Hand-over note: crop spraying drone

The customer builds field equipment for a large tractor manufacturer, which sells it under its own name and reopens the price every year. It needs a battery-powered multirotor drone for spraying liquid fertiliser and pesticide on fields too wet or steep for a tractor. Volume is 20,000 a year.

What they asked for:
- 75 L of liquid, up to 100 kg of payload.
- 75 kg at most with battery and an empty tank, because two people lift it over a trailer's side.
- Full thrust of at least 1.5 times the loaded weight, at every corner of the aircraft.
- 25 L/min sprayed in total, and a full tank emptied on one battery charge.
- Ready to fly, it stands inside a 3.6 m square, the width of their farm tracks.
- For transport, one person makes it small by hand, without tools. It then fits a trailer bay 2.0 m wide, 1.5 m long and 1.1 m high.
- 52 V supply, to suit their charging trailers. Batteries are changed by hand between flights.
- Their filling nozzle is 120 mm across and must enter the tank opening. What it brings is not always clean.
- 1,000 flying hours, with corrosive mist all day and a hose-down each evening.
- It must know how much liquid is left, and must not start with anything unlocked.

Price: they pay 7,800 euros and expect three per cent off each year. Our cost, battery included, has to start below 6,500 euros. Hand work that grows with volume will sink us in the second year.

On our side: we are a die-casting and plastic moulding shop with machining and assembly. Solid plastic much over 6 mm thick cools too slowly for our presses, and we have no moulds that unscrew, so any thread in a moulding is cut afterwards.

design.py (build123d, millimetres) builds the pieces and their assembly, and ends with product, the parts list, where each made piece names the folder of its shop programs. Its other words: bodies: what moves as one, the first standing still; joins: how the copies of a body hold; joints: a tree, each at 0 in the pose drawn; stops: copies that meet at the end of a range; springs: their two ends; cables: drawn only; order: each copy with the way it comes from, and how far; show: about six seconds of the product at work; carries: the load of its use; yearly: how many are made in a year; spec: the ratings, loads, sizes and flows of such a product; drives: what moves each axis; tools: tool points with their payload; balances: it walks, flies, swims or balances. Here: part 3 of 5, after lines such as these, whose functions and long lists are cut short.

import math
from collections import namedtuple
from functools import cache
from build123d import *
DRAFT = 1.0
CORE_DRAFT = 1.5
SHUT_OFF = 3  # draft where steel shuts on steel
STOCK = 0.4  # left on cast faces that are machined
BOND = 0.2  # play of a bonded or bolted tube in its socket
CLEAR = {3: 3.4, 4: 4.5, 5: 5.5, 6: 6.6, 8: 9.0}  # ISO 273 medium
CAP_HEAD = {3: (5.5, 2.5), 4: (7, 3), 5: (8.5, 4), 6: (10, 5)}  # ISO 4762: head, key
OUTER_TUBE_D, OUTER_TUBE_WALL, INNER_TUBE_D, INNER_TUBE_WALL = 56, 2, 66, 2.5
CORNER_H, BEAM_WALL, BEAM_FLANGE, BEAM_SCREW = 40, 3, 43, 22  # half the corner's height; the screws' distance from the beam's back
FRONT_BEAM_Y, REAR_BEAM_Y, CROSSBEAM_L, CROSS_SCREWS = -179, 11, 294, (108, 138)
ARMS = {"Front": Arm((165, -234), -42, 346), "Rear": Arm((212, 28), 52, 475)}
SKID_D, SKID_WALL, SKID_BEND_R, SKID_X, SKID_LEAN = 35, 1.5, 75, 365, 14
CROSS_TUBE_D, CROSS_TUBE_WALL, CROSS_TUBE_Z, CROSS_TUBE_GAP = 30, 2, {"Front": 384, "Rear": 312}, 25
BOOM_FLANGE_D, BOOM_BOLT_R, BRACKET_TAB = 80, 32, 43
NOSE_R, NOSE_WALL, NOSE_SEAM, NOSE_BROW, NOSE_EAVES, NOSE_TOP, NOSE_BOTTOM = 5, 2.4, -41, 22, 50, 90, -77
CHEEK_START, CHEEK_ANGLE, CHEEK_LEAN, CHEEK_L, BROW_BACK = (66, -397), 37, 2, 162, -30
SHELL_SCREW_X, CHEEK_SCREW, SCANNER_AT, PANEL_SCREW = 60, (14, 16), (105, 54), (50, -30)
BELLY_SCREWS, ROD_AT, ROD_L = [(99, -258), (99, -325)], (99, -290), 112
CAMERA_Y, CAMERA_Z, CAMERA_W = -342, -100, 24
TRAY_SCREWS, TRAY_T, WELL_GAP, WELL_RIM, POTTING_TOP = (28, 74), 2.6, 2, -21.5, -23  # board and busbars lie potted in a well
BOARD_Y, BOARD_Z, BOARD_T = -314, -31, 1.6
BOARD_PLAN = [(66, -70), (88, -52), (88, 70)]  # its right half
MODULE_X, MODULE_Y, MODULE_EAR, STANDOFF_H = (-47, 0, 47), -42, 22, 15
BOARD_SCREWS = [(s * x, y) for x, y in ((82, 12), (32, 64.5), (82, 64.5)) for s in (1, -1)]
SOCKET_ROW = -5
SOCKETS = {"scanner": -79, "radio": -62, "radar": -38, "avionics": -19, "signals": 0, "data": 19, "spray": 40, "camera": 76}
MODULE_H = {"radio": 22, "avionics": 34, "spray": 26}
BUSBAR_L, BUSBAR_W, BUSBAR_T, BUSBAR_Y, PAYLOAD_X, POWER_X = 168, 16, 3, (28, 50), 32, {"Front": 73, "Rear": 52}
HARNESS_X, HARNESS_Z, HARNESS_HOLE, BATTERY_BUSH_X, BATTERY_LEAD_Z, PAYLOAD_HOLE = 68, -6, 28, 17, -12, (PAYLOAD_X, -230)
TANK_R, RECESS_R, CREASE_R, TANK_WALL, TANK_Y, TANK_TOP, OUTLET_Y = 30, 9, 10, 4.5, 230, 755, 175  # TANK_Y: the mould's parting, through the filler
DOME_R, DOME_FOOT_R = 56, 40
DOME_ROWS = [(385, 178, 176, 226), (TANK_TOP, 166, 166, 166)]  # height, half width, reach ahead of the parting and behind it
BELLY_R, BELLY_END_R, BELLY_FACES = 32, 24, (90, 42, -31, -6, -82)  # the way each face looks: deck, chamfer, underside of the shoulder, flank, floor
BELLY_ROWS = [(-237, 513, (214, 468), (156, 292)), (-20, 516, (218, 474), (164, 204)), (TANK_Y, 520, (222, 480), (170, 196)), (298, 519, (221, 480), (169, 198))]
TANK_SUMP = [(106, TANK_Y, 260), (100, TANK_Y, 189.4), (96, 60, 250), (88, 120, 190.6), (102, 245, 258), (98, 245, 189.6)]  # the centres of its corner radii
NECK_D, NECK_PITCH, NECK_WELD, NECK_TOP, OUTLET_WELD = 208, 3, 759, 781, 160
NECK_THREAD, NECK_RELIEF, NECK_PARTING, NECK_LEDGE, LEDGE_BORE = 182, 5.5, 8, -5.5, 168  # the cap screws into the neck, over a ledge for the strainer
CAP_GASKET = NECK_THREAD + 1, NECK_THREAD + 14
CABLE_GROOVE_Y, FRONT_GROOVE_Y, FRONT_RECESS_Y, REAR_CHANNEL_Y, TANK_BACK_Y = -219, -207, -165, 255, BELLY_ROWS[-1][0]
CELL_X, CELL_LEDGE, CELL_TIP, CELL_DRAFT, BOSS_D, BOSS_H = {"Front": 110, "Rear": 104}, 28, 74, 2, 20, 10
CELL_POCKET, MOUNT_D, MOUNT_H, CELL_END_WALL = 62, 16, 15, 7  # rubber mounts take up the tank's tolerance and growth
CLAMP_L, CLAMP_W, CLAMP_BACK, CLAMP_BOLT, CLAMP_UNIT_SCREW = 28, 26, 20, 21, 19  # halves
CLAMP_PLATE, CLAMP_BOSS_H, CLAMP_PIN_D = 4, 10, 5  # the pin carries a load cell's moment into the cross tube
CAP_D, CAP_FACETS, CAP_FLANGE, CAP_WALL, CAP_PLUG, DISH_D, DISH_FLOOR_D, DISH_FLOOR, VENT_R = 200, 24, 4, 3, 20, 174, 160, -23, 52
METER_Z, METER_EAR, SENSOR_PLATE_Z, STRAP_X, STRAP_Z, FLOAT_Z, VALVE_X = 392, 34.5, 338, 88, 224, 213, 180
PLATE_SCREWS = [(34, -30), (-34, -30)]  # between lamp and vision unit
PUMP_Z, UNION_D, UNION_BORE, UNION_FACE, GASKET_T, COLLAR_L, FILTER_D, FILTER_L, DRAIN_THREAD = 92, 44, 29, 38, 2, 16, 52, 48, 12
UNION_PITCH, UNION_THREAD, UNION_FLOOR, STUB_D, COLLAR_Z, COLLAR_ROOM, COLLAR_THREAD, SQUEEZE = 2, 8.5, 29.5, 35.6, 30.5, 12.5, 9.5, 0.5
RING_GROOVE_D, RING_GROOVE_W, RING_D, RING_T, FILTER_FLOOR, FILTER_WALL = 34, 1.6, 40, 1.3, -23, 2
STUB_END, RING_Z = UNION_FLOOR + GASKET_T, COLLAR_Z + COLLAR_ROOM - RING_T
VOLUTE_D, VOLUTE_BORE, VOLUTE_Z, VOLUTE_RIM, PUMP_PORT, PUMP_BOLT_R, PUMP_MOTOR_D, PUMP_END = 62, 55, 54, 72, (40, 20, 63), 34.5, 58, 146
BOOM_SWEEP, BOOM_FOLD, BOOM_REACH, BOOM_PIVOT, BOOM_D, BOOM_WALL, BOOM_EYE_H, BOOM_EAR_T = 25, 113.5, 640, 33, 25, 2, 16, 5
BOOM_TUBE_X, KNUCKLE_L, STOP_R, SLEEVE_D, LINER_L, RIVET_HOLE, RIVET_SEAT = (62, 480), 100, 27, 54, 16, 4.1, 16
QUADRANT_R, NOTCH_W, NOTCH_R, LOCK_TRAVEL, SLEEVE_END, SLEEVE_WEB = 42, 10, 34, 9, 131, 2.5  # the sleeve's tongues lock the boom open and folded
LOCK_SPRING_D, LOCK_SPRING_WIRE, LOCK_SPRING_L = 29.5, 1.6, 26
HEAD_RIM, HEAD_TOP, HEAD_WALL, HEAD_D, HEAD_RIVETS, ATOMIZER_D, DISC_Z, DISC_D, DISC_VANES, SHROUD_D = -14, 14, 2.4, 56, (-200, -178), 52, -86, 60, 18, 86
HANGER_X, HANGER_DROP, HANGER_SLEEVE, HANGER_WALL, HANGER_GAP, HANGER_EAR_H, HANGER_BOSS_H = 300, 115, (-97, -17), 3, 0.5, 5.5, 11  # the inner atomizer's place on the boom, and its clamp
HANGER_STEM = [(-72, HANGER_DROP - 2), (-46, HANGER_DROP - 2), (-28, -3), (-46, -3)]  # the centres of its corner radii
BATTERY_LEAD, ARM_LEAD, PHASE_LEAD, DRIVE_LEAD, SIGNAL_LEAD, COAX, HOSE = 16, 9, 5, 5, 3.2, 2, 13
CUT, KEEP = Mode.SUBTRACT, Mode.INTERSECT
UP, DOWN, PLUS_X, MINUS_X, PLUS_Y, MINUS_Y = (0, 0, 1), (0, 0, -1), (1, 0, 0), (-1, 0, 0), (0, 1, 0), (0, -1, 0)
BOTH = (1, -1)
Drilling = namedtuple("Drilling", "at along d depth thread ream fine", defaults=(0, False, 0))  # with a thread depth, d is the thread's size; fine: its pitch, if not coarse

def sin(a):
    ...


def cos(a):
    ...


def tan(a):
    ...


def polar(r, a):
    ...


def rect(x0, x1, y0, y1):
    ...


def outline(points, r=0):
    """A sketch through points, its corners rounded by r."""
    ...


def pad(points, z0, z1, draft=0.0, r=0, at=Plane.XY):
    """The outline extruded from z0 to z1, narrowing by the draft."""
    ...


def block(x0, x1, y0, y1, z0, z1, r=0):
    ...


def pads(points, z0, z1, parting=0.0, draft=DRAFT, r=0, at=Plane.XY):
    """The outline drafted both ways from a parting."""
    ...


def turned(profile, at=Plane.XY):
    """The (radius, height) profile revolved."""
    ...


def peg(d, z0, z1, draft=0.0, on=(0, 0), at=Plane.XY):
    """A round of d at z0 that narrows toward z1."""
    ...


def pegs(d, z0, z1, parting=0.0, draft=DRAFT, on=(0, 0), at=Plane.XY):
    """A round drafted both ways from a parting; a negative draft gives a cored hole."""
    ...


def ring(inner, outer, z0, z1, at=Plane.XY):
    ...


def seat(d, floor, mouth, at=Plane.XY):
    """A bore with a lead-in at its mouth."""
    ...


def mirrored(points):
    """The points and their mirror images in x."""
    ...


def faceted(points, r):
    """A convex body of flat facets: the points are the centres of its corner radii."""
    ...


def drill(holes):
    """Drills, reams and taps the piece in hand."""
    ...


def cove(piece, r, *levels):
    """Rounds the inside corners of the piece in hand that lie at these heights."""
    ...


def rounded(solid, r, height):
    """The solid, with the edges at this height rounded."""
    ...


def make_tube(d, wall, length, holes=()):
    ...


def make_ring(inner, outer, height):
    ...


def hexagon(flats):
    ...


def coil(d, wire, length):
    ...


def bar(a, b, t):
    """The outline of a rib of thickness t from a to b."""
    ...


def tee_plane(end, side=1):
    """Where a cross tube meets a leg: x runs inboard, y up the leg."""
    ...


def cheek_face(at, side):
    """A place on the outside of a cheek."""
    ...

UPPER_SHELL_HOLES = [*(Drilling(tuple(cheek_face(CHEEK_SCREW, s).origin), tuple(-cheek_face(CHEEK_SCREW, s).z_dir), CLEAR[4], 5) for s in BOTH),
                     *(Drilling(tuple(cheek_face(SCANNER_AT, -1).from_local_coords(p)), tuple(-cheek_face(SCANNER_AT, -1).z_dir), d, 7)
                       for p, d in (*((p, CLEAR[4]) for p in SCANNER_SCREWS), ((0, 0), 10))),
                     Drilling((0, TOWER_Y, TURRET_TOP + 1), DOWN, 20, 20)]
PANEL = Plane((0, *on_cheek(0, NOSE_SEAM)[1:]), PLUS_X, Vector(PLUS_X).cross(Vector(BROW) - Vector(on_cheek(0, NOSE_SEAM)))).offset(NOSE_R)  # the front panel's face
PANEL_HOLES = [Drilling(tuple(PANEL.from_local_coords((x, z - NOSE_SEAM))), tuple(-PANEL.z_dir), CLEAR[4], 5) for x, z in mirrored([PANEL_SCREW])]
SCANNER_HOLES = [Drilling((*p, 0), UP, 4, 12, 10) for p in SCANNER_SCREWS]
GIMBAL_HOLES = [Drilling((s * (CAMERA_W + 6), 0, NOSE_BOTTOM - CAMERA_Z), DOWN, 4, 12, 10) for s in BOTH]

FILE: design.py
def make_laser_scanner():
    with BuildPart() as scanner:
        add(pad([(-32, 0), (34, 0), (30, 12), (-4, 36), (-8, 36)], -28, 28, r=2, at=Plane.XZ))
        with Locations((-21, 0, 21)):
            Sphere(20)
        add([peg(7, 8, 36, on=(x, s * 23)) for x in (-24, 26) for s in BOTH], mode=CUT)  # wells of the case's screws
        drill(SCANNER_HOLES)
    return scanner.part


def make_radio_antenna():
    with BuildPart() as rod:
        add([peg(5, 0, 7), peg(9.5, 0, -ROD_L, 0.4)])
    return rod.part


def make_camera_gimbal():
    top = NOSE_BOTTOM - CAMERA_Z
    with BuildPart() as gimbal:
        add(pad([(-20, top), (-14, -8), (0, -14), (24, -8), (30, top)], -CAMERA_W - 13, CAMERA_W + 13, r=2, at=Plane.YZ))
        add([block(-CAMERA_W - 0.3, CAMERA_W + 0.3, -40, 40, -20, top - 2.5), peg(8.1, -CAMERA_W - 6, CAMERA_W + 6, at=Plane.YZ)], mode=CUT)
        drill(GIMBAL_HOLES)
    return gimbal.part


def make_pilot_camera():
    with BuildPart() as camera:
        add([pad(rect(-13, 13, -13, 13), -CAMERA_W, CAMERA_W, r=6, at=Plane.YZ), peg(8, -CAMERA_W - 5.8, CAMERA_W + 5.8, at=Plane.YZ), peg(16, 0, 18, at=Plane.XZ)])
    return camera.part


MODULE_SCREWS = [(x, MODULE_Y + s * MODULE_EAR) for x in MODULE_X for s in BOTH]
TRAY_POSTS = [(x, BOARD_Y + y) for x, y in MODULE_SCREWS + BOARD_SCREWS]
TRAY_NUTS = [*((p, 5) for p in mirrored([ROD_AT, *((x, FRONT_BEAM_Y - BEAM_SCREW) for x in TRAY_SCREWS)])), *((p, 4) for p in mirrored(BELLY_SCREWS))]
TRAY_HOLES = [*(Drilling((*p, BOARD_Z), DOWN, 3, 8.2, 6.5) for p in TRAY_POSTS), *(Drilling((*p, -CORNER_H), UP, d, 13, 9.5) for p, d in TRAY_NUTS),
              *(Drilling(tuple(Vector(h.at) + Vector(h.along) * NOSE_WALL), h.along, 4, 8.6, 7.5) for h in UPPER_SHELL_HOLES[:2] + PANEL_HOLES)]


def well_plan(gap):
    return [tuple(e.position_at(0) + Vector(0, BOARD_Y))[:2] for e in outline(mirrored(BOARD_PLAN)).outer_wire().offset_2d(gap, Kind.INTERSECTION).order_edges()]


def well():
    """The room for the board, less the posts that it stands on."""
    floor = TRAY_T - CORNER_H
    return pad(well_plan(WELL_GAP), WELL_RIM, floor, CORE_DRAFT, 2).cut(*(peg(7.5, floor, BOARD_Z, 3, p) for p in TRAY_POSTS))


def make_nose_frame(as_cast=False):
    floor, (x, y) = TRAY_T - CORNER_H, PAYLOAD_HOLE
    with BuildPart() as tray:
        add(pad(mirrored([(58, -396), (76, -392), (106, -369), (106, -245), (96, -229), (86, -226), (86, -186)]), -CORNER_H, floor, 3, 3))
        add(pad(well_plan(WELL_GAP + 2.4), floor, WELL_RIM, CORE_DRAFT, 4))
        add([pad(rect(s * 64 - 1.5, s * 64 + 1.5, -245, -190), floor, BOARD_Z + 4, 2) for s in BOTH])
        add([peg(2 * d + 1, floor, 1.5 * d - CORNER_H, 3, p) for p, d in TRAY_NUTS])
        add([well(), pad(rect(x - 16, x + 16, y - 8, y + 10), floor, -CORNER_H, 3, 5)], mode=CUT)
        for side in BOTH:  # lugs behind the cheeks
            face = cheek_face(CHEEK_SCREW, side).offset(-NOSE_WALL)
            foot = face.origin + face.y_dir * ((-CORNER_H - face.origin.Z) / face.y_dir.Z)
            add(pad(rect(-6, 6, 0, 7), 0, 22, CHEEK_LEAN, 1, Plane(foot, face.x_dir, UP)))
        for hole in PANEL_HOLES:  # and behind the front panel
            x, y, z = Vector(hole.at) + Vector(hole.along) * NOSE_WALL
            add(pad(rect(x - 4.5, x + 4.5, y - 2, y + 12), -CORNER_H, z + 6, 2, 1).split(PANEL.offset(-NOSE_WALL), Keep.BOTTOM))
        if not as_cast:
            drill(TRAY_HOLES)
    return tray.part


def make_distribution_board():
    with BuildPart() as board:
        extrude(outline(mirrored(BOARD_PLAN)), BOARD_T)
        with Locations(*MODULE_SCREWS, *BOARD_SCREWS):
            Hole(1.6)
    return board.part


POWER_PIN_D, TERMINAL_PIN_D, POWER_H, POWER_ROW = 6, 10, 36, sum(BUSBAR_Y) / 2
FUSE_H = 20  # an arm's socket is taller by the fuse above its plugs
POWER_PLUG_D, SIGNAL_PLUG_D, PLUG_SEAT, PLUG_GRIP = 12, 7, 8, 12  # each pole has a plug of its own, which passes every hole on its way
# What stands on the busbars: its name, half its width, its pins
POWER_BLOCKS = {0: ("Battery terminal", 22, TERMINAL_PIN_D), PAYLOAD_X: ("Payload socket", 9, POWER_PIN_D),
                **{s * x: (f"{end} arm socket", 10, POWER_PIN_D) for end, x in POWER_X.items() for s in BOTH}}
BUSBAR_HOLES = {x: pin + 0.2 for x, (_, _, pin) in POWER_BLOCKS.items()}


def make_busbar():
    with BuildPart() as busbar:
        with BuildSketch():
            RectangleRounded(BUSBAR_L, BUSBAR_W, 3)
            for x, d in BUSBAR_HOLES.items():
                with Locations((x, 0)):
                    Circle(d / 2, mode=CUT)
        extrude(amount=BUSBAR_T)
    return busbar.part


def arm_ports(end):
    """Where plus, minus and the signals are plugged into an arm's socket."""
    z = HARNESS_Z - (BOARD_Z + BOARD_T + BUSBAR_T)
    face = Plane((10, 0, z), PLUS_Y, PLUS_X) if end == "Front" else Plane((0, 18, z), MINUS_X, PLUS_Y)
    return [(face.location * Pos(*p), d) for p, d in (((-2.8, 6.8), POWER_PLUG_D), ((-2.8, -6.8), POWER_PLUG_D), ((5.3, 0), SIGNAL_PLUG_D))]


def power_block(x, ports=()):
    half, (_, wide, pin) = (BUSBAR_Y[1] - BUSBAR_Y[0]) / 2, POWER_BLOCKS[x]
    with BuildPart() as socket:
        add([block(-wide, wide, -18, 18, 0, POWER_H + FUSE_H * bool(ports)), *(peg(pin, 0, 0.3 - BUSBAR_T, on=(0, s * half)) for s in BOTH)])
        for at, d in ports:
            add(at * seat(d, -PLUG_SEAT, 0), mode=CUT)
    return socket.part


def make_front_arm_socket():
    return power_block(POWER_X["Front"], arm_ports("Front"))


def make_rear_arm_socket():
    return power_block(POWER_X["Rear"], arm_ports("Rear"))


def make_payload_socket():
    return power_block(PAYLOAD_X)


def sealed_plug(d):
    with BuildPart() as plug:
        add(turned([(0, -PLUG_SEAT), (d / 2 + 0.02, -PLUG_SEAT), (d / 2 + 0.02, PLUG_GRIP / 2), (d / 2 - 1, PLUG_GRIP), (0, PLUG_GRIP)]))
    return plug.part


def make_power_plug():
    return sealed_plug(POWER_PLUG_D)


def make_signal_plug():
    return sealed_plug(SIGNAL_PLUG_D)


def make_battery_terminal():
    return power_block(0)


def make_standoff():
    with BuildPart() as standoff:
        add([pad(hexagon(5.5), 0, STANDOFF_H), peg(3, 0, -6)])
        add(peg(3, STANDOFF_H, STANDOFF_H - 7), mode=CUT)
    return standoff.part


def make_potting():
    """It covers both faces of the board, the busbars and the feet of all sockets."""
    deck = Plane((0, BOARD_Y, BOARD_Z + BOARD_T))
    with BuildPart() as resin:
        add(well())
        split(bisect_by=Plane.XY.offset(POTTING_TOP), keep=Keep.BOTTOM)
        with Locations(deck):
            add([pad(mirrored(BOARD_PLAN), -BOARD_T, 0), *(block(-BUSBAR_L / 2, BUSBAR_L / 2, y - BUSBAR_W / 2, y + BUSBAR_W / 2, 0, BUSBAR_T, 3) for y in BUSBAR_Y)], mode=CUT)
            add([block(x - wide, x + wide, POWER_ROW - 18, POWER_ROW + 18, BUSBAR_T, POWER_H) for x, (_, wide, _) in POWER_BLOCKS.items()], mode=CUT)
            add([block(x - 4, x + 4, SOCKET_ROW - 4, SOCKET_ROW + 4, 0, POWER_H) for x in SOCKETS.values()], mode=CUT)
            add([*(Pos(*p) * pad(hexagon(5.5), 0, STANDOFF_H) for p in MODULE_SCREWS), *(peg(CAP_HEAD[3][0], 0, 3, on=p) for p in BOARD_SCREWS)], mode=CUT)
    return resin.part


def module(height):
    with BuildPart() as case:
        add([block(-21, 21, -17, 17, 0, height, 3), block(-5, 5, -MODULE_EAR - 4, MODULE_EAR + 4, 0, 2.4, 3)])
        add([block(x - 1, x + 1, -15, 15, height, height + 4) for x in range(-15, 16, 6)])
        with GridLocations(0, 2 * MODULE_EAR, 1, 2):
            Hole(1.7)
    return case.part


def make_avionics_module():
    return module(MODULE_H["avionics"])


def make_radio_module():
    return module(MODULE_H["radio"])


def make_spray_module():
    return module(MODULE_H["spray"])


# ---------------------------------------------------------------- tank
def clamp_plane(end, x, dip=0):
    """On a cross tube: z points into the tank, y up."""
    s = 1 if end == "Front" else -1
    return Plane((x, tee_plane(end).origin.Y, CROSS_TUBE_Z[end]), (-s, 0, 0), (0, s * cos(dip), -sin(dip)))


def blended(shape, r, on=None):
    """The shape with its creases rounded: all of them, or those that lie on another shape."""
    sides = {}
    for face in shape.faces():
        for edge in face.edges():
            sides.setdefault(edge, []).append(face.normal_at(edge @ 0.5))
    creases = [e for e, n in sides.items() if n[0].get_angle(n[-1]) > 3 and (on is None or on.distance_to(e @ 0.5) < 0.01)]
    return shape.solid().fillet(r, creases).solid()


def dome(inset):
    """Round on top, and egg-shaped at its foot."""
    def section(z, half, front, back):
        arcs = [Edge.make_bezier((s * (half - inset), TANK_Y, z), (s * (half - inset), y, z), (0, y, z), weights=[1, cos(45), 1])
                for s, y in ((1, TANK_Y + back - inset), (-1, TANK_Y + back - inset), (-1, TANK_Y - front + inset), (1, TANK_Y - front + inset))]
        return Wire(arcs)

    body = Solid.make_loft([section(z + s * inset, *row) for s, (z, *row) in zip(BOTH, DOME_ROWS)], ruled=True)
    for end, r in ((-1, DOME_R), (0, DOME_FOOT_R)):
        body = body.fillet(r - inset, body.faces().sort_by(Axis.Z)[end].edges())
    return body


def belly(inset):
    def section(y, deck, tip, foot):
        lines = [(a, x * cos(a) + z * sin(a) - inset) for a, (x, z) in zip(BELLY_FACES, ((0, deck), tip, tip, foot, foot))]
        corners = [((p * sin(b) - q * sin(a)) / sin(b - a), (q * cos(a) - p * cos(b)) / sin(b - a)) for (a, p), (b, q) in zip(lines, [*lines[1:], (180, 0)])]
        return (Plane.XZ.offset(-y) * outline([*corners, *((-x, z) for x, z in corners[-2::-1])], BELLY_R - inset)).outer_wire()

    body = Solid.make_loft([section(*row) for row in BELLY_ROWS], ruled=True)
    if inset:
        body = (body & block(-300, 300, BELLY_ROWS[0][0] + inset, TANK_BACK_Y - inset, 0, TANK_TOP)).solid()
    ends = body.faces().filter_by(Axis.Y)
    return body.fillet(BELLY_END_R - inset, ends.edges())


def tank_form(inset=0.0, neck_top=NECK_WELD):
    """The tank's outside, or its inside."""
    def recess(half, z0, z1, floor, way, draft, r=12):
        grow = 210 * tan(draft) + inset / cos(draft)
        return pad(rect(-half - grow, half + grow, z0 - grow, z1 + grow), 210, -inset, draft, r + grow, Plane((0, floor, 0), (-way, 0, 0), (0, way, 0)))

    recesses = [recess(10, 400, 540, CABLE_GROOVE_Y, -1, 30, 8), recess(48, 330, 446, FRONT_GROOVE_Y, -1, 32, 26), recess(54, 170, 368, FRONT_RECESS_Y, -1, 5),
                recess(50, 250, 520, REAR_CHANNEL_Y, 1, 8, 30)]
    pocket = rect(-22 - inset, 22 + inset, -CELL_POCKET - inset, CELL_LEDGE + inset)
    pockets = [pad(pocket, 0, CELL_TIP + BOSS_H + inset, CELL_DRAFT, 10 + inset, clamp_plane(end, s * CELL_X[end])) for end in ARMS for s in BOTH]
    with BuildPart() as form:
        add(belly(inset))
        for lobe in (dome(inset), faceted(mirrored(TANK_SUMP), TANK_R - inset)):
            add(blended(form.part.fuse(lobe), CREASE_R + inset, lobe), mode=Mode.REPLACE)
        for cut in recesses + pockets:
            cut = blended(cut, 6 + inset)
            add(blended(form.part.cut(cut), RECESS_R - inset, cut), mode=Mode.REPLACE)
        add(peg(NECK_D - 2 * inset, TANK_TOP - 30, neck_top, on=(0, TANK_Y)))
        add(blended(form.part, 3 + inset, peg(NECK_D - 2 * inset, TANK_TOP - 30, TANK_TOP + 1, on=(0, TANK_Y))), mode=Mode.REPLACE)
    return form.solid()


NIPPLE = Pos(0, OUTLET_Y, OUTLET_WELD) * Rot(180, 0, 0)
TANK_HOLES = [Drilling((0, OUTLET_Y, OUTLET_WELD), UP, 25, 15), Drilling((0, TANK_BACK_Y, FLOAT_Z), MINUS_Y, 16, 12)]


def make_tank():
    with BuildPart() as tank:
        add(tank_form())
        add(tank_form(TANK_WALL, NECK_TOP), mode=CUT)
        drill(TANK_HOLES)
    return tank.part


def neck_room():
    high = NECK_TOP - NECK_WELD
    return peg(minor(NECK_THREAD, NECK_PITCH) + 0.3, high, NECK_LEDGE, 0.55).fuse(peg(NECK_THREAD + 1, high, high - NECK_RELIEF, DRAFT))

def make_filler_neck(as_moulded=False):
    """Its outer wall is welded to the tank; the inner one carries the thread and the strainer's ledge."""
    r, inner, high, foot = NECK_D / 2, NECK_THREAD / 2 + 3, NECK_TOP - NECK_WELD, NECK_LEDGE - 2.5
    with BuildPart() as neck:
        add(turned([(0, foot), (inner, foot), (inner + 0.4, high - 3.5), (r - 7, high - 3.5), (r - 4.2, high - 8), (r - 4, 0), (r - 0.1, 0), (r, NECK_PARTING),
                    (r - 0.1, high - 6.5), (r - 4.5, high), (0, high)]))
        add([neck_room(), peg(LEDGE_BORE, foot, NECK_LEDGE, DRAFT)], mode=CUT)
        if not as_moulded:
            add(peg(NECK_THREAD, 0, high), mode=CUT)
    return neck.part


def make_outlet_nipple():
    r, drop = STUB_D / 2, OUTLET_WELD - PUMP_Z
    with BuildPart() as nipple:
        add(turned([(12.5, -1), (UNION_D / 2, -1), (UNION_D / 2, 4), (r, 7), (r, drop - STUB_END), (14, drop - STUB_END), (12.5, 2)]))
        add(ring(RING_GROOVE_D, RING_D, drop - RING_Z - RING_GROOVE_W, drop - RING_Z), mode=CUT)
        add(NIPPLE.inverse() * faceted(mirrored(TANK_SUMP), TANK_R), mode=CUT)  # melted onto the sump
    return nipple.part


BOSS_HOLES = [Drilling((0, 0, BOSS_H), DOWN, 5, 9.8, 8.5)]


def make_tank_boss():
    with BuildPart() as boss:
        add(peg(BOSS_D, 0, BOSS_H, 12))
        drill(BOSS_HOLES)
    return boss.part


VENTS = [polar(VENT_R, a) for a in (210, 270, 330)]


def minor(d, pitch):
    """The bore in which a thread is cut."""
    return d - 1.08 * pitch


def cap_dish():
    return rounded(turned([(0, CAP_FLANGE), (DISH_D / 2 + 2, CAP_FLANGE), (DISH_D / 2 + 0.3, CAP_FLANGE - 2), (DISH_D / 2, CAP_WALL - CAP_PLUG),
                           (DISH_FLOOR_D / 2, DISH_FLOOR), (0, DISH_FLOOR)]), 5, DISH_FLOOR)


def make_filler_cap():
    r, under = NECK_THREAD / 2, DISH_FLOOR - CAP_WALL
    with BuildPart() as cap:
        add(rounded(pad([polar(CAP_D / 2, 360 * (k + 0.5) / CAP_FACETS) for k in range(CAP_FACETS)], 0, CAP_FLANGE, DRAFT), 2, CAP_FLANGE))
        add(rounded(turned([(0, 0), (r + 0.1, 0), (r - 0.1, -CAP_PLUG), (r - 2.5, -CAP_PLUG), (DISH_FLOOR_D / 2 + 1.5, under), (0, under)]), 5 + CAP_WALL, under))
        add(cap_dish(), mode=CUT)
        with PolarLocations(0, 2, 90):  # ribs to turn it by
            add(pad(rect(DISH_D / 2 - 22, DISH_D / 2 + 1, -1.3, 1.3), DISH_FLOOR, -8, DRAFT) & cap_dish())
        with Locations(*VENTS):
            Hole(4)
    return cap.part


def make_vent_valve():
    with BuildPart() as vent:
        add(turned([(1.5, -6), (3.5, -6), (4.9, -CAP_WALL), (4.3, -CAP_WALL), (4.3, 0), (10, 0), (10, 3), (8, 4.5), (1.5, 4.5)]))
    return vent.part


STRAINER_D, STRAINER_DEPTH, STRAINER_WALL = LEDGE_BORE + 8, 60, 1.8


def strainer_room():
    return peg(LEDGE_BORE - 2 * STRAINER_WALL, STRAINER_WALL, STRAINER_WALL - STRAINER_DEPTH, 12)


def make_strainer():
    with BuildPart() as basket:
        add([peg(STRAINER_D, 0, STRAINER_WALL), peg(LEDGE_BORE - 0.5, 0, -STRAINER_DEPTH, 12)])
        add(strainer_room(), mode=CUT)
        with BuildSketch(Plane.XY.offset(-STRAINER_DEPTH)):
            with PolarLocations(45, 36):
                Rectangle(40, 1.5)
        extrude(amount=STRAINER_WALL, mode=CUT)
    return basket.part


def make_cap_gasket():
    return make_ring(*CAP_GASKET, GASKET_T + SQUEEZE)


CLAMP_BOLTS = [(x * CLAMP_BOLT, y * CLAMP_BOLT) for x in BOTH for y in BOTH]
CLAMP_SEAT_HOLES = [*(Drilling((*p, 0.5), UP, 4, 15, 11) for p in CLAMP_BOLTS), Drilling((0, 0, CLAMP_BACK - CLAMP_PLATE), UP, CLAMP_PIN_D, 7)]
CLAMP_CAP_HOLES = [Drilling((0, 0, -CLAMP_BACK), UP, CLAMP_PIN_D, 8)]
UNIT_HOLES = [Drilling((0, s * CLAMP_UNIT_SCREW, CLAMP_BACK), UP, 5, 13, 11) for s in BOTH]


def make_clamp_seat(as_cast=False):
    floor = CLAMP_BACK - CLAMP_PLATE
    with BuildPart() as part:
        add(pad(rect(-CLAMP_L, CLAMP_L, -CLAMP_W, CLAMP_W), CLAMP_BACK, floor, 3, 5))
        add([*(peg(9, floor, 0.5, 2, p) for p in CLAMP_BOLTS), *(pad(rect(x - 2.5, x + 2.5, -CLAMP_BOLT, CLAMP_BOLT), floor, 0.5, 2) for x in (-CLAMP_BOLT, CLAMP_BOLT))])
        add([peg(CROSS_TUBE_D, -40, 40, at=Plane.YZ), *(peg(CLEAR[5] + 0.3, floor, CLAMP_BACK, 3, h.at[:2]) for h in UNIT_HOLES)], mode=CUT)
        if not as_cast:
            drill(CLAMP_SEAT_HOLES)
    return part.part


def make_clamp_cap(as_cast=False):
    r = CROSS_TUBE_D / 2 + 2.5
    with BuildPart() as cap:
        add(peg(2 * r, -40, 40, at=Plane.YZ))
        add([turned([(r - 1, x - 2), (r + 2.5, x - 1), (r + 2.5, x + 1), (r - 1, x + 2)], Plane.YZ) for x in (-9, 9)])
        add(pad(rect(-CLAMP_L, CLAMP_L, -40, 40), -0.5, -30, 2), mode=KEEP)
        add(pad(rect(0.5 - CLAMP_L, CLAMP_L - 0.5, -CLAMP_W, CLAMP_W), -0.5, -3.5, 3, 5))
        add([*(peg(9, -3, -CLAMP_BOSS_H, 2, p) for p in CLAMP_BOLTS), peg(11, -15, -CLAMP_BACK, 3)])
        add([pad(rect(x - 2.5, x + 2.5, -CLAMP_BOLT, CLAMP_BOLT), -3, -CLAMP_BOSS_H, 2) for x in (-CLAMP_BOLT, CLAMP_BOLT)])
        add([peg(CROSS_TUBE_D, -40, 40, at=Plane.YZ), *(peg(CLEAR[4] + 0.5, -CLAMP_BOSS_H, -0.5, 2, p) for p in CLAMP_BOLTS)], mode=CUT)
        with GridLocations(16, 44, 2, 2):
            add(pad(rect(-6, 6, -1.7, 1.7), -3.5, -0.5, 3, 1.5), mode=CUT)
        if not as_cast:
            drill(CLAMP_CAP_HOLES)
    return cap.part


def make_load_cell():
    end = CELL_TIP - MOUNT_H
    with BuildPart() as cell:
        add([block(-13, 13, -24.5, 24.5, CLAMP_BACK, CLAMP_BACK + 14, 4), block(-10, 10, -12, 12, CLAMP_BACK + 14, end)])
        add(pad([(11, CELL_TIP - 24), (11, CELL_TIP), *((CELL_LEDGE - z * tan(CELL_DRAFT), z) for z in (CELL_TIP, CELL_TIP - 24))], -10, 10, at=Plane.YZ))  # the tank rests and slides here
        add([peg(CLEAR[5], 0, end), peg(10, 0, end - CELL_END_WALL), peg(13, -20, 20, on=(0, 42), at=Plane.YZ)], mode=CUT)
        drill(UNIT_HOLES)
    return cell.part


def make_tank_mount():
    with BuildPart() as buffer:
        add([peg(MOUNT_D, 0, MOUNT_H), peg(5, 0, -7)])
        add(peg(5, MOUNT_H, MOUNT_H - 6.5), mode=CUT)
    return buffer.part


def make_rear_radar():
    with BuildPart() as radar:
        add(block(-25, 25, -24, 24, CLAMP_BACK, CLAMP_BACK + 32, 8))
        fillet(radar.edges().group_by(Axis.Z)[-1], 4)
        add([block(x - 1, x + 1, 21.5, 24, CLAMP_BACK, CLAMP_BACK + 12) for x in range(-16, 17, 4)], mode=CUT)  # fins
        drill(UNIT_HOLES)
    return radar.part


# The lamp and the vision unit: z points forward from their plate, which is screwed to the tank
PLATE_T = 2
PLATE_PLAN = mirrored([(46, 14), (46, -34), (40, -84)])
HUB_W, HUB_Y, HUB_FRONT, POD_X, POD_W, POD_Z = 46, (-100, -44), 60, 76, 20, (67, 95)  # the stereo pods stand ahead of the tank
LAMP_HOLES = [Drilling((s * 22, 0, PLATE_T), UP, 4, 12, 10) for s in BOTH]
VISION_HOLES = [Drilling((s * 28, -66, PLATE_T), UP, 4, 12, 10) for s in BOTH]
PLATE_HOLES = [*((p, CLEAR[5]) for p in PLATE_SCREWS), *((h.at[:2], CLEAR[4]) for h in LAMP_HOLES + VISION_HOLES)]


def make_sensor_plate():
    with BuildPart() as plate:
        extrude(outline(PLATE_PLAN, 5), PLATE_T)
        for p, d in PLATE_HOLES:
            with Locations(p):
                Hole(d / 2)
    return plate.part


def make_lamp():
    with BuildPart() as lamp:
        add(block(-38, 38, -22, 22, PLATE_T, 52, 6))
        with Locations((0, 0, 52)):
            with GridLocations(13, 15, 5, 2):
                Hole(4.5, 3)
        drill(LAMP_HOLES)
    return lamp.part


def make_vision_unit():
    """A cable hub with a wide-angle camera and a height radar, and a stereo camera at each end of its yoke."""
    (low, high), (back, front) = HUB_Y, POD_Z
    with BuildPart() as unit:
        add(pad(mirrored([(HUB_W, high), (HUB_W, low + 14), (HUB_W - 8, low)]), PLATE_T, HUB_FRONT, r=6))
        add([block(-22, 22, high - 30, high, HUB_FRONT, front - 6, 5), block(-POD_X, POD_X, high - 16, high - 2, back, back + 16, 3)])
        with GridLocations(2 * POD_X, 0, 2, 1):
            add([block(-POD_W, POD_W, high - POD_W, high + POD_W, back, front, 10), peg(28, front, front + 7, 10, (0, high))])
            add(peg(20, front + 7, front + 3, 30, (0, high)), mode=CUT)
        with Locations((0, high - 15, front - 8)):
            Sphere(11)
        add([peg(11, HUB_FRONT, HUB_FRONT + 12, on=(x, low + 12)) for x in range(-32, 33, 16)])  # capped sockets
        add(peg(46, -low, 10 - low, 12, (0, HUB_FRONT / 2), Plane.XZ))
        drill(VISION_HOLES)
    return unit.part


def hose_nut(at, wings=9):
    """A union nut over a barb for the 10 mm hose; its mouth lies on the plane."""
    nut = pad(hexagon(19), 0, -14, r=1).fuse(peg(17, 0, -15), block(-wings, wings, -1.5, 1.5, -11, -2))
    return nut.cut(ring(10.5, HOSE + 0.2, 0, -10)).moved(at.location)


def make_flow_meter():
    with BuildPart() as meter:
        add([block(-28, 28, -30, 30, 0, 38, 4), block(-METER_EAR - 7, METER_EAR + 7, -8, 8, 0, 4, 4)])
        add([*(peg(22, -40, 40, on=(s * 14, 20), at=Plane.XZ) for s in BOTH), *(peg(5, 38, 39.5, 20, p) for p in rect(-23, 23, -25, 25))])
        add([hose_nut(Plane((s * 14, k * 54, 20), PLUS_X, (0, k, 0))) for s in BOTH for k in BOTH])
        with GridLocations(2 * METER_EAR, 0, 2, 1):
            Hole(CLEAR[5] / 2)
    return meter.part


def make_empty_float():
    with BuildPart() as switch:
        add(turned([(0, -50), (7.5, -50), (7.5, -22), (4, -20), (4, -6), (7.9, -5), (7.9, 0), (13, 0), (13, 4), (5, 6), (5, 14), (0, 14)]))
    return switch.part


VALVE_OUT, VALVE_BRANCH = 38, 28


def make_solenoid_valve():
    with BuildPart() as valve:
        add([ring(CROSS_TUBE_D, CROSS_TUBE_D + 6, -14, 14, Plane.YZ), block(-14, 14, 16, VALVE_OUT, -8, 8)])
        add(block(-20, 20, -30, 0, -14.4, 14.4), mode=CUT)  # the clip's mouth
        add([peg(d, -h, h, on=(VALVE_OUT, 0), at=Plane.YZ) for d, h in ((30, 16), (24, 24))])
        add([Plane.YZ.location * Pos(VALVE_OUT, 0, -10) * rib for rib in grip_ribs(29, 20, 18)])
        add([hose_nut(Plane((s * 38, VALVE_OUT, 0), UP, (s, 0, 0)), 17) for s in BOTH])
        add([peg(24, 0, 40, on=(0, VALVE_OUT)), hose_nut(Plane((0, VALVE_OUT, -VALVE_BRANCH), PLUS_Y, DOWN), 17)])  # the coil, and the inner atomizer's outlet
    return valve.part


# ---------------------------------------------------------------- tee and pumps
UNION_PORTS = [Plane.YZ, Plane((0, 0, 0), PLUS_Y, MINUS_X), Plane.XZ]


def outlet_tee_cores():
    """The filter's barrel with its key, and the three unions' sockets."""
    barrel = peg(FILTER_D - 6, FILTER_L, FILTER_FLOOR, 0.55).cut(filter_key(0))
    r, socket = UNION_BORE / 2, STUB_D / 2 + 0.2
    port = [(0, 0), (r - 0.3, 0), (r, UNION_FLOOR), (socket, UNION_FLOOR), (socket + 0.1, UNION_FACE), (0, UNION_FACE)]
    return [barrel, *(turned(port, at).cut(barrel) for at in UNION_PORTS)]


def filter_key(play):
    return pad(rect(-1.2 - play, 1.2 + play, 18, 24), FILTER_FLOOR, FILTER_FLOOR + 6 + play, SHUT_OFF)


def make_outlet_tee():
    r, neck = FILTER_D / 2, UNION_BORE / 2 + 3
    port = [(0, 0), (neck, 0), (neck, UNION_FLOOR - 3.6), (UNION_D / 2, UNION_FLOOR - 2.8), (UNION_D / 2, UNION_FACE), (0, UNION_FACE)]
    with BuildPart() as part:
        add(turned([(0, FILTER_FLOOR - 3), (r, FILTER_FLOOR - 3), (r + 0.35, 0), (r - 0.08, FILTER_L - 4.5), (r - 1.25, FILTER_L - 4.5), (r - 1.3, FILTER_L), (0, FILTER_L)]))
        add([turned(port, at).cut(peg(FILTER_D - 2, -30, 30)) for at in UNION_PORTS])
        add(outlet_tee_cores(), mode=CUT)
    return part.part


def grip_ribs(d, height, count):
    return [pad(rect(d / 2 - 1, d / 2 + 2, -1.3, 1.3), 0, height, DRAFT).rotate(Axis.Z, 360 * k / count) for k in range(count)]


def collar_room():
    return peg(minor(UNION_D, UNION_PITCH) + 0.3, 0, COLLAR_ROOM, 0.55)


def make_union_collar(as_moulded=False):
    """Its lip draws on a ring in the stub's groove, so that the union tightens with pump and tee standing still."""
    with BuildPart() as collar:
        add([peg(UNION_D + 5.4, 0, COLLAR_L, 0.55), *grip_ribs(UNION_D + 5, COLLAR_L, 20)])
        add([collar_room(), peg(STUB_D + 1, COLLAR_L, COLLAR_ROOM, DRAFT)], mode=CUT)
        if not as_moulded:
            add(peg(UNION_D, 0, COLLAR_THREAD), mode=CUT)
    return collar.part


def make_union_ring():
    with BuildPart() as clip:
        add(ring(RING_GROOVE_D, RING_D, 0, RING_T))
        add(block(0, RING_D, -2, 2, 0, RING_T), mode=CUT)
    return clip.part


def make_union_gasket():
    return make_ring(UNION_BORE - 0.5, STUB_D, GASKET_T + SQUEEZE)


def drain_cap_room():
    return rounded(peg(minor(FILTER_D, UNION_PITCH) + 0.3, 0, 15, 0.55), 0.8, 15)


def make_drain_cap(as_moulded=False):
    with BuildPart() as cap:
        add([peg(FILTER_D + 6, 0, 18, 0.55), *grip_ribs(FILTER_D + 6, 18, 8)])
        add([pad(bar(polar(22, a), polar(-22, a), 2.6), 18, 28, DRAFT) for a in (0, 90)])
        cove(cap.part, 0.8, 18)
        add(drain_cap_room(), mode=CUT)
        if not as_moulded:
            add(peg(FILTER_D, 0, DRAIN_THREAD), mode=CUT)
    return cap.part


def make_drain_gasket():
    return make_ring(FILTER_D - 14, FILTER_D - 2.4, GASKET_T + SQUEEZE)


def filter_form(inset):
    return peg(FILTER_D - 6.3 - 2 * inset, FILTER_L, FILTER_FLOOR, 0.55)


def make_outlet_filter():
    """Liquid falls in through the window and leaves through the screen on either side."""
    def opening(angle, height):
        return pad([(0, 0), polar(30, angle - 28), polar(30, angle + 28)], -height / 2, height / 2)

    with BuildPart() as sleeve:
        add(filter_form(0))
        add([filter_form(FILTER_WALL), filter_key(0.3), opening(-90, 22)], mode=CUT)
        add([Pos(0, 0, 2.6 * k) * opening(a, 0.8) for k in range(-4, 5) for a in (0, 180)], mode=CUT)
    return sleeve.part


PUMP_BOLT_ANGLES = (-20, 70, 160, 250)
PUMP_BOLTS = [polar(PUMP_BOLT_R, a) for a in PUMP_BOLT_ANGLES]
CAN_FLANGE, SPINDLE_Z, MAGNET_Z, BUSH_Z, BUSH_D, THRUST_D, OUTLET_THREAD, OUTLET_PITCH = VOLUTE_RIM + 3, 60, 74, 64.5, 8, 11, 14, 1.5
OUTLET_HOLES = [Drilling(PUMP_PORT, MINUS_X, OUTLET_THREAD, 16, 9.5, fine=OUTLET_PITCH)]


def pump_cores():
    """The chamber, with the post that keeps the spindle in its seat; the inlet; the outlet."""
    chamber = rounded(peg(VOLUTE_BORE, VOLUTE_RIM, VOLUTE_Z + 3, 0.55), 1.5, VOLUTE_Z + 3).cut(peg(4, VOLUTE_Z + 3, SPINDLE_Z - 0.2, 2))
    return [chamber, rounded(peg(UNION_BORE, STUB_END, VOLUTE_Z, 0.55), 1.5, VOLUTE_Z), peg(10.4, PUMP_PORT[0], 0, 0.55, PUMP_PORT[1:], Plane.YZ).cut(chamber)]


def pump_ears():
    """The outlines of the webs from the casing out to its bolts."""
    return [bar(polar(28, a), polar(PUMP_BOLT_R, a), 7.4) for a in PUMP_BOLT_ANGLES]


def make_pump_housing(as_moulded=False):
    eye = peg(22, VOLUTE_Z, VOLUTE_Z + 3).cut(block(-12, 12, -1.2, 1.2, VOLUTE_Z, VOLUTE_Z + 3), peg(4, VOLUTE_Z, VOLUTE_Z + 3))
    with BuildPart() as housing:
        add([pegs(VOLUTE_D - 1, VOLUTE_Z, VOLUTE_RIM, PUMP_PORT[2]), peg(STUB_D, STUB_END, VOLUTE_Z, -0.55), peg(15, 0, PUMP_PORT[0], on=PUMP_PORT[1:], at=Plane.YZ)])
        cove(housing.part, 1.5, VOLUTE_Z)
        add(peg(OUTLET_THREAD + 7, PUMP_PORT[0] - 12, PUMP_PORT[0], on=PUMP_PORT[1:], at=Plane.YZ))
        add(peg(OUTLET_THREAD + 7, PUMP_PORT[0] - 12, PUMP_PORT[0] - 15, 44, PUMP_PORT[1:], Plane.YZ))
        add([pegs(8.8, VOLUTE_Z + 6, VOLUTE_RIM, PUMP_PORT[2], on=p) for p in PUMP_BOLTS])
        add([pads(ear, VOLUTE_Z + 6, VOLUTE_RIM, PUMP_PORT[2]) for ear in pump_ears()])
        add([*pump_cores(), eye, *(pegs(CLEAR[3], VOLUTE_Z, VOLUTE_RIM, PUMP_PORT[2], -0.6, p) for p in PUMP_BOLTS)], mode=CUT)
        if not as_moulded:
            add(ring(RING_GROOVE_D, RING_D, RING_Z, RING_Z + RING_GROOVE_W), mode=CUT)
            drill(OUTLET_HOLES)
    return housing.part


def can_room():
    return turned([(0, VOLUTE_RIM - 4), (23.5, VOLUTE_RIM - 4), (23.4, VOLUTE_RIM), (12.7, VOLUTE_RIM), (12.4, 95), (5, 95), (4.9, 89), (2.48, 89), (2.48, 95), (0, 95)])


def make_pump_can():
    with BuildPart() as can:
        add(turned([(0, VOLUTE_RIM - 4), (25.85, VOLUTE_RIM - 4), (25.9, VOLUTE_RIM), (30, VOLUTE_RIM), (30, CAN_FLANGE), (14.2, CAN_FLANGE), (13.9, 97), (0, 97)]))
        add([*(pad(ear, VOLUTE_RIM, CAN_FLANGE) for ear in pump_ears()), *(peg(8.4, VOLUTE_RIM, CAN_FLANGE, on=p) for p in PUMP_BOLTS)])
        add([can_room(), *(peg(CLEAR[3], VOLUTE_RIM, CAN_FLANGE, on=p) for p in PUMP_BOLTS)], mode=CUT)
    return can.part


def make_pump_o_ring():
    with BuildPart() as seal:
        Torus(26.9, 1)
    return seal.part


def make_pump_spindle():
    with BuildPart() as spindle:
        add(turned([(0, SPINDLE_Z), (THRUST_D / 2, SPINDLE_Z), (THRUST_D / 2, 62.7), (2.5, 62.7), (2.5, 95), (0, 95)]))
    return spindle.part


def make_impeller_bush():
    with BuildPart() as part:
        add([ring(5.06, THRUST_D, BUSH_Z - 1.5, BUSH_Z), ring(5.06, BUSH_D + 0.08, BUSH_Z, 88.7)])
    return part.part


IMPELLER_HOLES = [Drilling((0, 0, BUSH_Z), UP, BUSH_D, 29, ream=True)]


def impeller_flat():
    """The flat by which the magnet turns the hub."""
    return pad(rect(5.6, 9, -6, 6), MAGNET_Z + 15, MAGNET_Z, 0.6)


def make_impeller(as_moulded=False):
    with BuildPart() as impeller:
        add(turned([(3.5, BUSH_Z), (23, BUSH_Z), (23, BUSH_Z + 2), (7.4, BUSH_Z + 2), (7.3, MAGNET_Z), (6.61, MAGNET_Z), (6.46, 88.2), (3.75, 88.2)]))
        vane = pad([(9, 0), (16, 3.5), (20, 10), (18.6, 11), (14.8, 5), (8.4, 1.7)], BUSH_Z, 58, DRAFT, 0.7)
        with PolarLocations(0, 6):
            add(vane)
        cove(impeller.part, 0.5, BUSH_Z, BUSH_Z + 2)
        with PolarLocations(10, 3, 38):  # they relieve the thrust
            Hole(1.5)
        add(impeller_flat(), mode=CUT)
        if not as_moulded:
            drill(IMPELLER_HOLES)
    return impeller.part


def make_impeller_magnet():
    with BuildPart() as magnet:
        add(peg(23.5, MAGNET_Z, MAGNET_Z + 14))
        add(peg(13.16, MAGNET_Z, MAGNET_Z + 14, 0.6).cut(impeller_flat()), mode=CUT)
    return magnet.part


PUMP_MOTOR_HOLES = [Drilling((*p, CAN_FLANGE), UP, 3, 9, 7) for p in PUMP_BOLTS]


def make_pump_motor():
    r = PUMP_MOTOR_D / 2
    with BuildPart() as case:
        add(turned([(21, CAN_FLANGE), (31, CAN_FLANGE), (31, CAN_FLANGE + 4), (r, CAN_FLANGE + 4), (r, 104), (r - 3, 107), (r - 3, 120), (r + 5, 126), (r + 5, 134), (r, 136), (r - 2, PUMP_END),
                    (0, PUMP_END), (0, 120), (4.03, 120), (4.03, 102), (21, 102)]))
        add([*(pad(ear, CAN_FLANGE, CAN_FLANGE + 5) for ear in pump_ears()), *(peg(8, CAN_FLANGE, CAN_FLANGE + 5, on=p) for p in PUMP_BOLTS)])
        add(peg(12, 0, 38, on=(0, PUMP_END - 2), at=Plane.YZ))  # plug
        with PolarLocations(r + 2, 6, 30):  # the end cover's screws and ribs
            add([peg(5, 134, 137.5), block(-r, -6, -1, 1, PUMP_END, PUMP_END + 2.5)])
        drill(PUMP_MOTOR_HOLES)
    return case.part


def make_pump_rotor():
    with BuildPart() as rotor:
        add(turned([(14.8, CAN_FLANGE + 1), (20, CAN_FLANGE + 1), (20, 101.8), (4, 101.8), (4, 119.8), (0, 119.8), (0, 98), (14.8, 98)]))
    return rotor.part


def make_hose_elbow():
    with BuildPart() as elbow:
        add([peg(OUTLET_THREAD, 0, -7), pad(hexagon(19), 0, 4), peg(18, 4, 24), peg(16, 0, 12, on=(0, 14), at=Plane.YZ), hose_nut(Plane((26, 0, 14), PLUS_Y, PLUS_X))])
        add([peg(9.4, -7, 19), peg(8.6, 0, 26, on=(0, 14), at=Plane.YZ)], mode=CUT)
    return elbow.part


STRAP_BACK, STRAP_T, STRAP_W = TANK_BACK_Y + BOSS_H - OUTLET_Y, 4, 8
STRAP_HOLES = [Drilling((STRAP_BACK + STRAP_T, STRAP_Z - PUMP_Z, 0), MINUS_X, CLEAR[5], 8)]


def make_pump_strap(as_moulded=False):
    top = STRAP_Z - PUMP_Z + 10
    with BuildPart() as strap:
        add(pegs(PUMP_MOTOR_D + 2 * STRAP_T, -STRAP_W, STRAP_W))
        add(pads([(26, -10), (30, -12), (STRAP_BACK + STRAP_T, 70), (STRAP_BACK + STRAP_T, top), (STRAP_BACK, top), (STRAP_BACK, 71)], -STRAP_W, STRAP_W, draft=0.55))
        add(pegs(PUMP_MOTOR_D - 1.6, -STRAP_W, STRAP_W, draft=-0.55), mode=CUT)
        if not as_moulded:
            drill(STRAP_HOLES)
    return strap.part


# ---------------------------------------------------------------- booms and atomizers
EAR_GAP = BOOM_EYE_H + 1.6
BRACKET_BOLTS = [polar(BOOM_BOLT_R, 90 * k) for k in range(4)]
BRACKET_HOLES = [*(Drilling((*p, 0), UP, CLEAR[5], 8) for p in BRACKET_BOLTS), Drilling((0, EAR_GAP + BOOM_EAR_T, BOOM_PIVOT), MINUS_Y, 6.1, 2 * (EAR_GAP + BOOM_EAR_T) + 3)]
KNUCKLE_HOLES = [Drilling((0, 0, BOOM_EYE_H), DOWN, 6.1, 2 * BOOM_EYE_H + 4, ream=True)]
BOOM_TUBE_HOLES = [Drilling((BOOM_REACH + x - BOOM_TUBE_X[0], 0, BOOM_D / 2), DOWN, RIVET_HOLE, 7) for x in HEAD_RIVETS]
STOP_ANGLE = math.degrees(math.acos((9 - BOOM_PIVOT) / STOP_R))
TOE, HEEL = polar(STOP_R, STOP_ANGLE - BOOM_SWEEP), polar(STOP_R, BOOM_FOLD - STOP_ANGLE - BOOM_SWEEP)  # they stop the open and the folded boom


NOTCHES = (90 - BOOM_SWEEP, 90 - BOOM_SWEEP + BOOM_FOLD)
EAR_PLANE = Plane((0, 0, BOOM_PIVOT), PLUS_X, MINUS_Y)


def ear_outline():
    """A quadrant about the pivot."""
    first, last = NOTCHES[0] - 18, 178
    with BuildSketch(EAR_PLANE) as sketch:
        with BuildLine():
            CenterArc((0, 0), QUADRANT_R, first, last - first)
            Polyline(polar(QUADRANT_R, last), (-QUADRANT_R - 1.2, -BOOM_PIVOT), (32, -BOOM_PIVOT), polar(QUADRANT_R, first))
        make_face()
    return sketch.sketch


def make_boom_bracket(as_cast=False):
    top, foot, tip = BOOM_PIVOT + QUADRANT_R, 1.2 * as_cast, 0.3 * as_cast
    with BuildPart() as bracket:
        extrude(ear_outline(), 30, both=True)
        faces = [(EAR_GAP - foot, 0), (EAR_GAP + BOOM_EAR_T + foot, 0), (EAR_GAP + BOOM_EAR_T + tip, top), (EAR_GAP - tip, top)]
        add(Compound([pad([(s * y, z) for y, z in faces], -50, 50, at=Plane.YZ) for s in BOTH]), mode=KEEP)
        add([peg(BOOM_FLANGE_D, 0, 5, 3), pad(rect(-8, 8, 30, BRACKET_TAB), 0, 5, 3, 2), pad(rect(-QUADRANT_R - 2, -25, -25, 25), 0, 5, 3, 1)])
        if not as_cast:
            for angle in NOTCHES:
                add(pad(bar(polar(NOTCH_R - NOTCH_W / 2, angle), polar(60, angle), NOTCH_W), -30, 30, r=NOTCH_W / 2 - 0.01, at=EAR_PLANE), mode=CUT)
            drill(BRACKET_HOLES)
    return bracket.part


def knuckle_cores():
    """The bore, and the window through which hose and lead come in."""
    bore = turned([(0, 13.2), (9.5, 14.2), (10.6, BOOM_TUBE_X[0] + STOCK), (11.1, BOOM_TUBE_X[0] + STOCK), (12.2, KNUCKLE_L), (0, KNUCKLE_L)], Plane.YZ)
    return [bore, pad(rect(13, 56, -9.5, 9.5), -60, 0, CORE_DRAFT, 4, Plane.XZ).cut(bore)]


def make_boom_knuckle(as_cast=False):
    with BuildPart() as knuckle:
        add([pegs(17, -BOOM_EYE_H, BOOM_EYE_H), turned([(0, 10), (13, 10.5), (15.5, BOOM_TUBE_X[0]), (15.5, KNUCKLE_L), (0, KNUCKLE_L)], Plane.YZ), pads(rect(0, 13, -3.5, 3.5), -12, 12)])
        add(pads([(TOE[0] + 1, TOE[1] + 3), (12, 12), (40, 0), (60, -14), (HEEL[0] + 1, HEEL[1] - 3), (HEEL[0] - 3, HEEL[1] - 1), (-12, -4), (TOE[0] - 3, TOE[1] - 1)], -3, 3, draft=3))
        add([*(pegs(8, -8, 8, on=p) for p in (TOE, HEEL)), Pos(*TOE) * pads(rect(-1.8, 1.8, 0, 4.2), -6, 6, draft=0.55)])
        add(pads(rect(58, 82, -1.95, 1.95), -21, 21))  # the fins key the sleeve
        add([*knuckle_cores(), pegs(4.2, -BOOM_EYE_H, BOOM_EYE_H, draft=-2.4)], mode=CUT)
        if not as_cast:
            add(seat(BOOM_D + BOND, BOOM_TUBE_X[0], KNUCKLE_L, Plane.YZ), mode=CUT)
            drill(KNUCKLE_HOLES)
    return knuckle.part


SLEEVE_MOUTH, LOCK_SPRING_X = QUADRANT_R + 0.5, KNUCKLE_L + SLEEVE_WEB


def sleeve_ribs():
    """They run on the knuckle, either side of its fins, and end in the tongues."""
    return [pad(rect(s * 1.6, s * (NOTCH_W / 2 + 0.4), k * 15.7, k * 23.3), KNUCKLE_L, NOTCH_R, 0.55) for s in BOTH for k in BOTH]


def sleeve_rooms():
    """For the knuckle, and for the spring."""
    r = SLEEVE_D / 2
    front = turned([(0, SLEEVE_MOUTH), (r - 2.8, SLEEVE_MOUTH), (r - 3.3, 84), (r - 5, 86), (r - 5.5, KNUCKLE_L), (0, KNUCKLE_L)])
    backs = [pad(rect(-NOTCH_W / 2 - 0.4, NOTCH_W / 2 + 0.4, k * 21.4, k * (r - 1)), KNUCKLE_L, SLEEVE_MOUTH, 0.55) for k in BOTH]
    return [rounded(front, 1.2, KNUCKLE_L).cut(*sleeve_ribs(), *backs), peg(LOCK_SPRING_D + 1.6, SLEEVE_END, LOCK_SPRING_X, 0.55)]


def make_boom_sleeve():
    r = SLEEVE_D / 2
    with BuildPart() as sleeve:
        add(turned([(0, SLEEVE_MOUTH), (r, SLEEVE_MOUTH), (r - 0.5, 87), (r - 2, 88), (r - 2.6, KNUCKLE_L + 1), (19, KNUCKLE_L + 4), (18, 118), (17.8, SLEEVE_END), (0, SLEEVE_END)]))
        fillet([e for z in (88, KNUCKLE_L + 4) for e in sleeve.edges().filter_by_position(Axis.Z, z - 0.1, z + 0.1)], 1.5)
        add([*sleeve_rooms(), peg(BOOM_D + 0.5, KNUCKLE_L, LOCK_SPRING_X)], mode=CUT)
        add(sleeve_ribs())
    return sleeve.part


def make_lock_spring():
    return coil(LOCK_SPRING_D, LOCK_SPRING_WIRE, LOCK_SPRING_L)


def make_boom_collar():
    """The spring's seat, and the sleeve's stop."""
    start, stop, r = LOCK_SPRING_X + LOCK_SPRING_L, SLEEVE_END + LOCK_TRAVEL, (BOOM_D + BOND) / 2
    with BuildPart() as collar:
        add(turned([(r + 0.07, start), (15, start), (15.15, stop), (17, stop), (16.9, stop + 3), (r - 0.07, stop + 3)]))
    return collar.part


def make_leg_sleeve():
    """The folded boom's atomizer lies beside it."""
    with BuildPart() as sleeve:
        add(pegs(SKID_D + 6, -20, 20, draft=2))
        add(pegs(SKID_D - 1.2, -20, 20, draft=-0.55), mode=CUT)
    return sleeve.part


def make_arm_band():
    with BuildPart() as band:
        add(pegs(INNER_TUBE_D + 4, -7, 7, draft=2))
        add(pegs(INNER_TUBE_D - 1.2, -7, 7, draft=-0.55), mode=CUT)
    return band.part


def make_boom_washer():
    return make_ring(6.4, 12, 1.6)


def make_tube_liner():
    return make_tube(BOOM_D - 2 * BOOM_WALL + 0.4, 1.2, LINER_L)


BLIND_RIVET_D = 4  # body diameter
BLIND_RIVET_GRIP = 5.75  # stack that it is set in
BLIND_RIVET_HEAD = 8.4  # head diameter
BLIND_RIVET_RIM = 0.59  # thickness of the head's rim, over the sheet
BLIND_RIVET_CROWN = 1.7  # height of the head over the sheet
BLIND_RIVET_SINK = 0.0  # depth of the 120 degree countersink, 0 for a dome head
BLIND_RIVET_BULB = 5.8  # diameter of the set blind end
BLIND_RIVET_MANDREL = 2.45  # mandrel diameter


def make_blind_rivet_body():
    bore, back = BLIND_RIVET_MANDREL / 2, -BLIND_RIVET_GRIP
    with BuildPart() as body:
        with BuildSketch(Plane.XZ):
            with BuildLine():
                Polyline((BLIND_RIVET_HEAD / 2, BLIND_RIVET_RIM), (BLIND_RIVET_HEAD / 2, 0), (BLIND_RIVET_D / 2, -BLIND_RIVET_SINK), (BLIND_RIVET_D / 2, back))
                Spline((BLIND_RIVET_D / 2, back), (BLIND_RIVET_BULB / 2, back - 0.4 * BLIND_RIVET_D), (0.54 * BLIND_RIVET_D, back - BLIND_RIVET_D), tangents=((1, 0), (-0.2, -1)))  # swollen by the mandrel
                Polyline((0.54 * BLIND_RIVET_D, back - BLIND_RIVET_D), (bore, back - BLIND_RIVET_D), (bore, BLIND_RIVET_CROWN))
                ThreePointArc((bore, BLIND_RIVET_CROWN), (0.32 * BLIND_RIVET_HEAD, BLIND_RIVET_RIM + 0.72 * (BLIND_RIVET_CROWN - BLIND_RIVET_RIM)), (BLIND_RIVET_HEAD / 2, BLIND_RIVET_RIM))
            make_face()
        revolve(axis=Axis.Z)
    return body.part


def make_blind_rivet_mandrel():
    top, tail = 0.3 * BLIND_RIVET_CROWN, -BLIND_RIVET_GRIP - BLIND_RIVET_D
    with BuildPart() as mandrel:
        with Locations((0, 0, (top + tail) / 2)):
            Cylinder(BLIND_RIVET_MANDREL / 2, top - tail)  # broken off inside the head
        with Locations((0, 0, tail - 0.2 * BLIND_RIVET_D)):
            Cylinder(0.46 * BLIND_RIVET_D, 0.4 * BLIND_RIVET_D)
        fillet(mandrel.edges().group_by(Axis.Z)[0], 0.25 * BLIND_RIVET_D)
    return mandrel.part


def make_boom_tube():
    return make_tube(BOOM_D, BOOM_WALL, BOOM_TUBE_X[1] - BOOM_TUBE_X[0], BOOM_TUBE_HOLES)


ATOMIZER_BOLTS = [polar(15, 45 + 90 * k) for k in range(4)]
ATOMIZER_HOLES = [Drilling((*p, HEAD_TOP - HEAD_WALL), DOWN, 3, 11, 9) for p in ATOMIZER_BOLTS]
SPINDLE_HOLES = [Drilling((0, 0, DISC_Z + 2.4), UP, 3, 11, 9)]


def boom_head_form(inset):
    hump = [(x, s * y, z) for x, y, z in ((-166, 11, -24), (-162, 9.5, 6), (-132, 8, 38), (-86, 9, 35), (-28, 12, 12), (-24, 15, -24)) for s in BOTH]
    r, start = BOOM_D / 2 + HEAD_WALL - inset, HEAD_RIVETS[0] - 12
    with BuildPart() as form:
        add(faceted(hump, 8 - inset))
        add(peg(HEAD_D - 2 * inset, HEAD_RIM, HEAD_TOP - inset, 4))
        add([peg(2 * r, start, -150, at=Plane.YZ), pad([(-r, 0), (-r - 0.3, HEAD_RIM), (r + 0.3, HEAD_RIM), (r, 0)], start, -150, at=Plane.YZ)])
        split(bisect_by=Plane.XY.offset(HEAD_RIM))
        split(bisect_by=Plane((start + 0.5, 0, HEAD_RIM), z_dir=(cos(SHUT_OFF), 0, -sin(SHUT_OFF))))
    return form.part


def make_boom_head():
    with BuildPart() as head:
        add([boom_head_form(0), *(peg(9.5, 10, RIVET_SEAT, 3, (x, 0)) for x in HEAD_RIVETS)])
        add(boom_head_form(HEAD_WALL), mode=CUT)
        add([*(peg(RIVET_HOLE + 0.1, RIVET_SEAT, 5, 0.6, (x, 0)) for x in HEAD_RIVETS), *(peg(CLEAR[3], HEAD_TOP, 5, on=p) for p in ATOMIZER_BOLTS)], mode=CUT)
    return head.part


HANGER_BOLTS = [*((x, HANGER_DROP + s * 20.5) for x in (-88, -26) for s in BOTH), (-68, 26)]
HANGER_AXIS, CUP_AXIS = Plane((0, HANGER_DROP, 0), PLUS_Y, PLUS_X), Plane((0, 0, 0), PLUS_X, PLUS_Y)


def hanger_holes(hand):
    threads = [Drilling((*p, -HANGER_GAP), DOWN, 4, HANGER_BOSS_H + 4, HANGER_BOSS_H + 1.5) for p in HANGER_BOLTS if hand < 0]
    return [*threads, *(Drilling((x, HEAD_TOP, z), MINUS_Y, CLEAR[3], 6) for x, z in ATOMIZER_BOLTS if z * hand > 0)]


def hanger_form(inset):
    """Stem and cup, or the room in them. y points up from the atomizer, and z across the boom."""
    crown = [(x + dx, y + dy, s * 5) for (x, y), (dx, dy) in zip(HANGER_STEM, ((2, -1), (-2, -1), (-2, 1), (2, 1))) for s in BOTH]
    roof = HEAD_TOP - inset + (20 if inset else ATOMIZER_BOLTS[0][1]) * tan(0.6)
    cup = peg(HEAD_D - 2 * inset, HEAD_RIM - 3, HEAD_TOP + 1, 4, at=CUP_AXIS) & pads(rect(-40, 40, HEAD_RIM - inset, roof), -40, 40, draft=0.6)
    return faceted([*((x, y, 0) for x, y in HANGER_STEM), *crown], 8 - inset).fuse(cup)
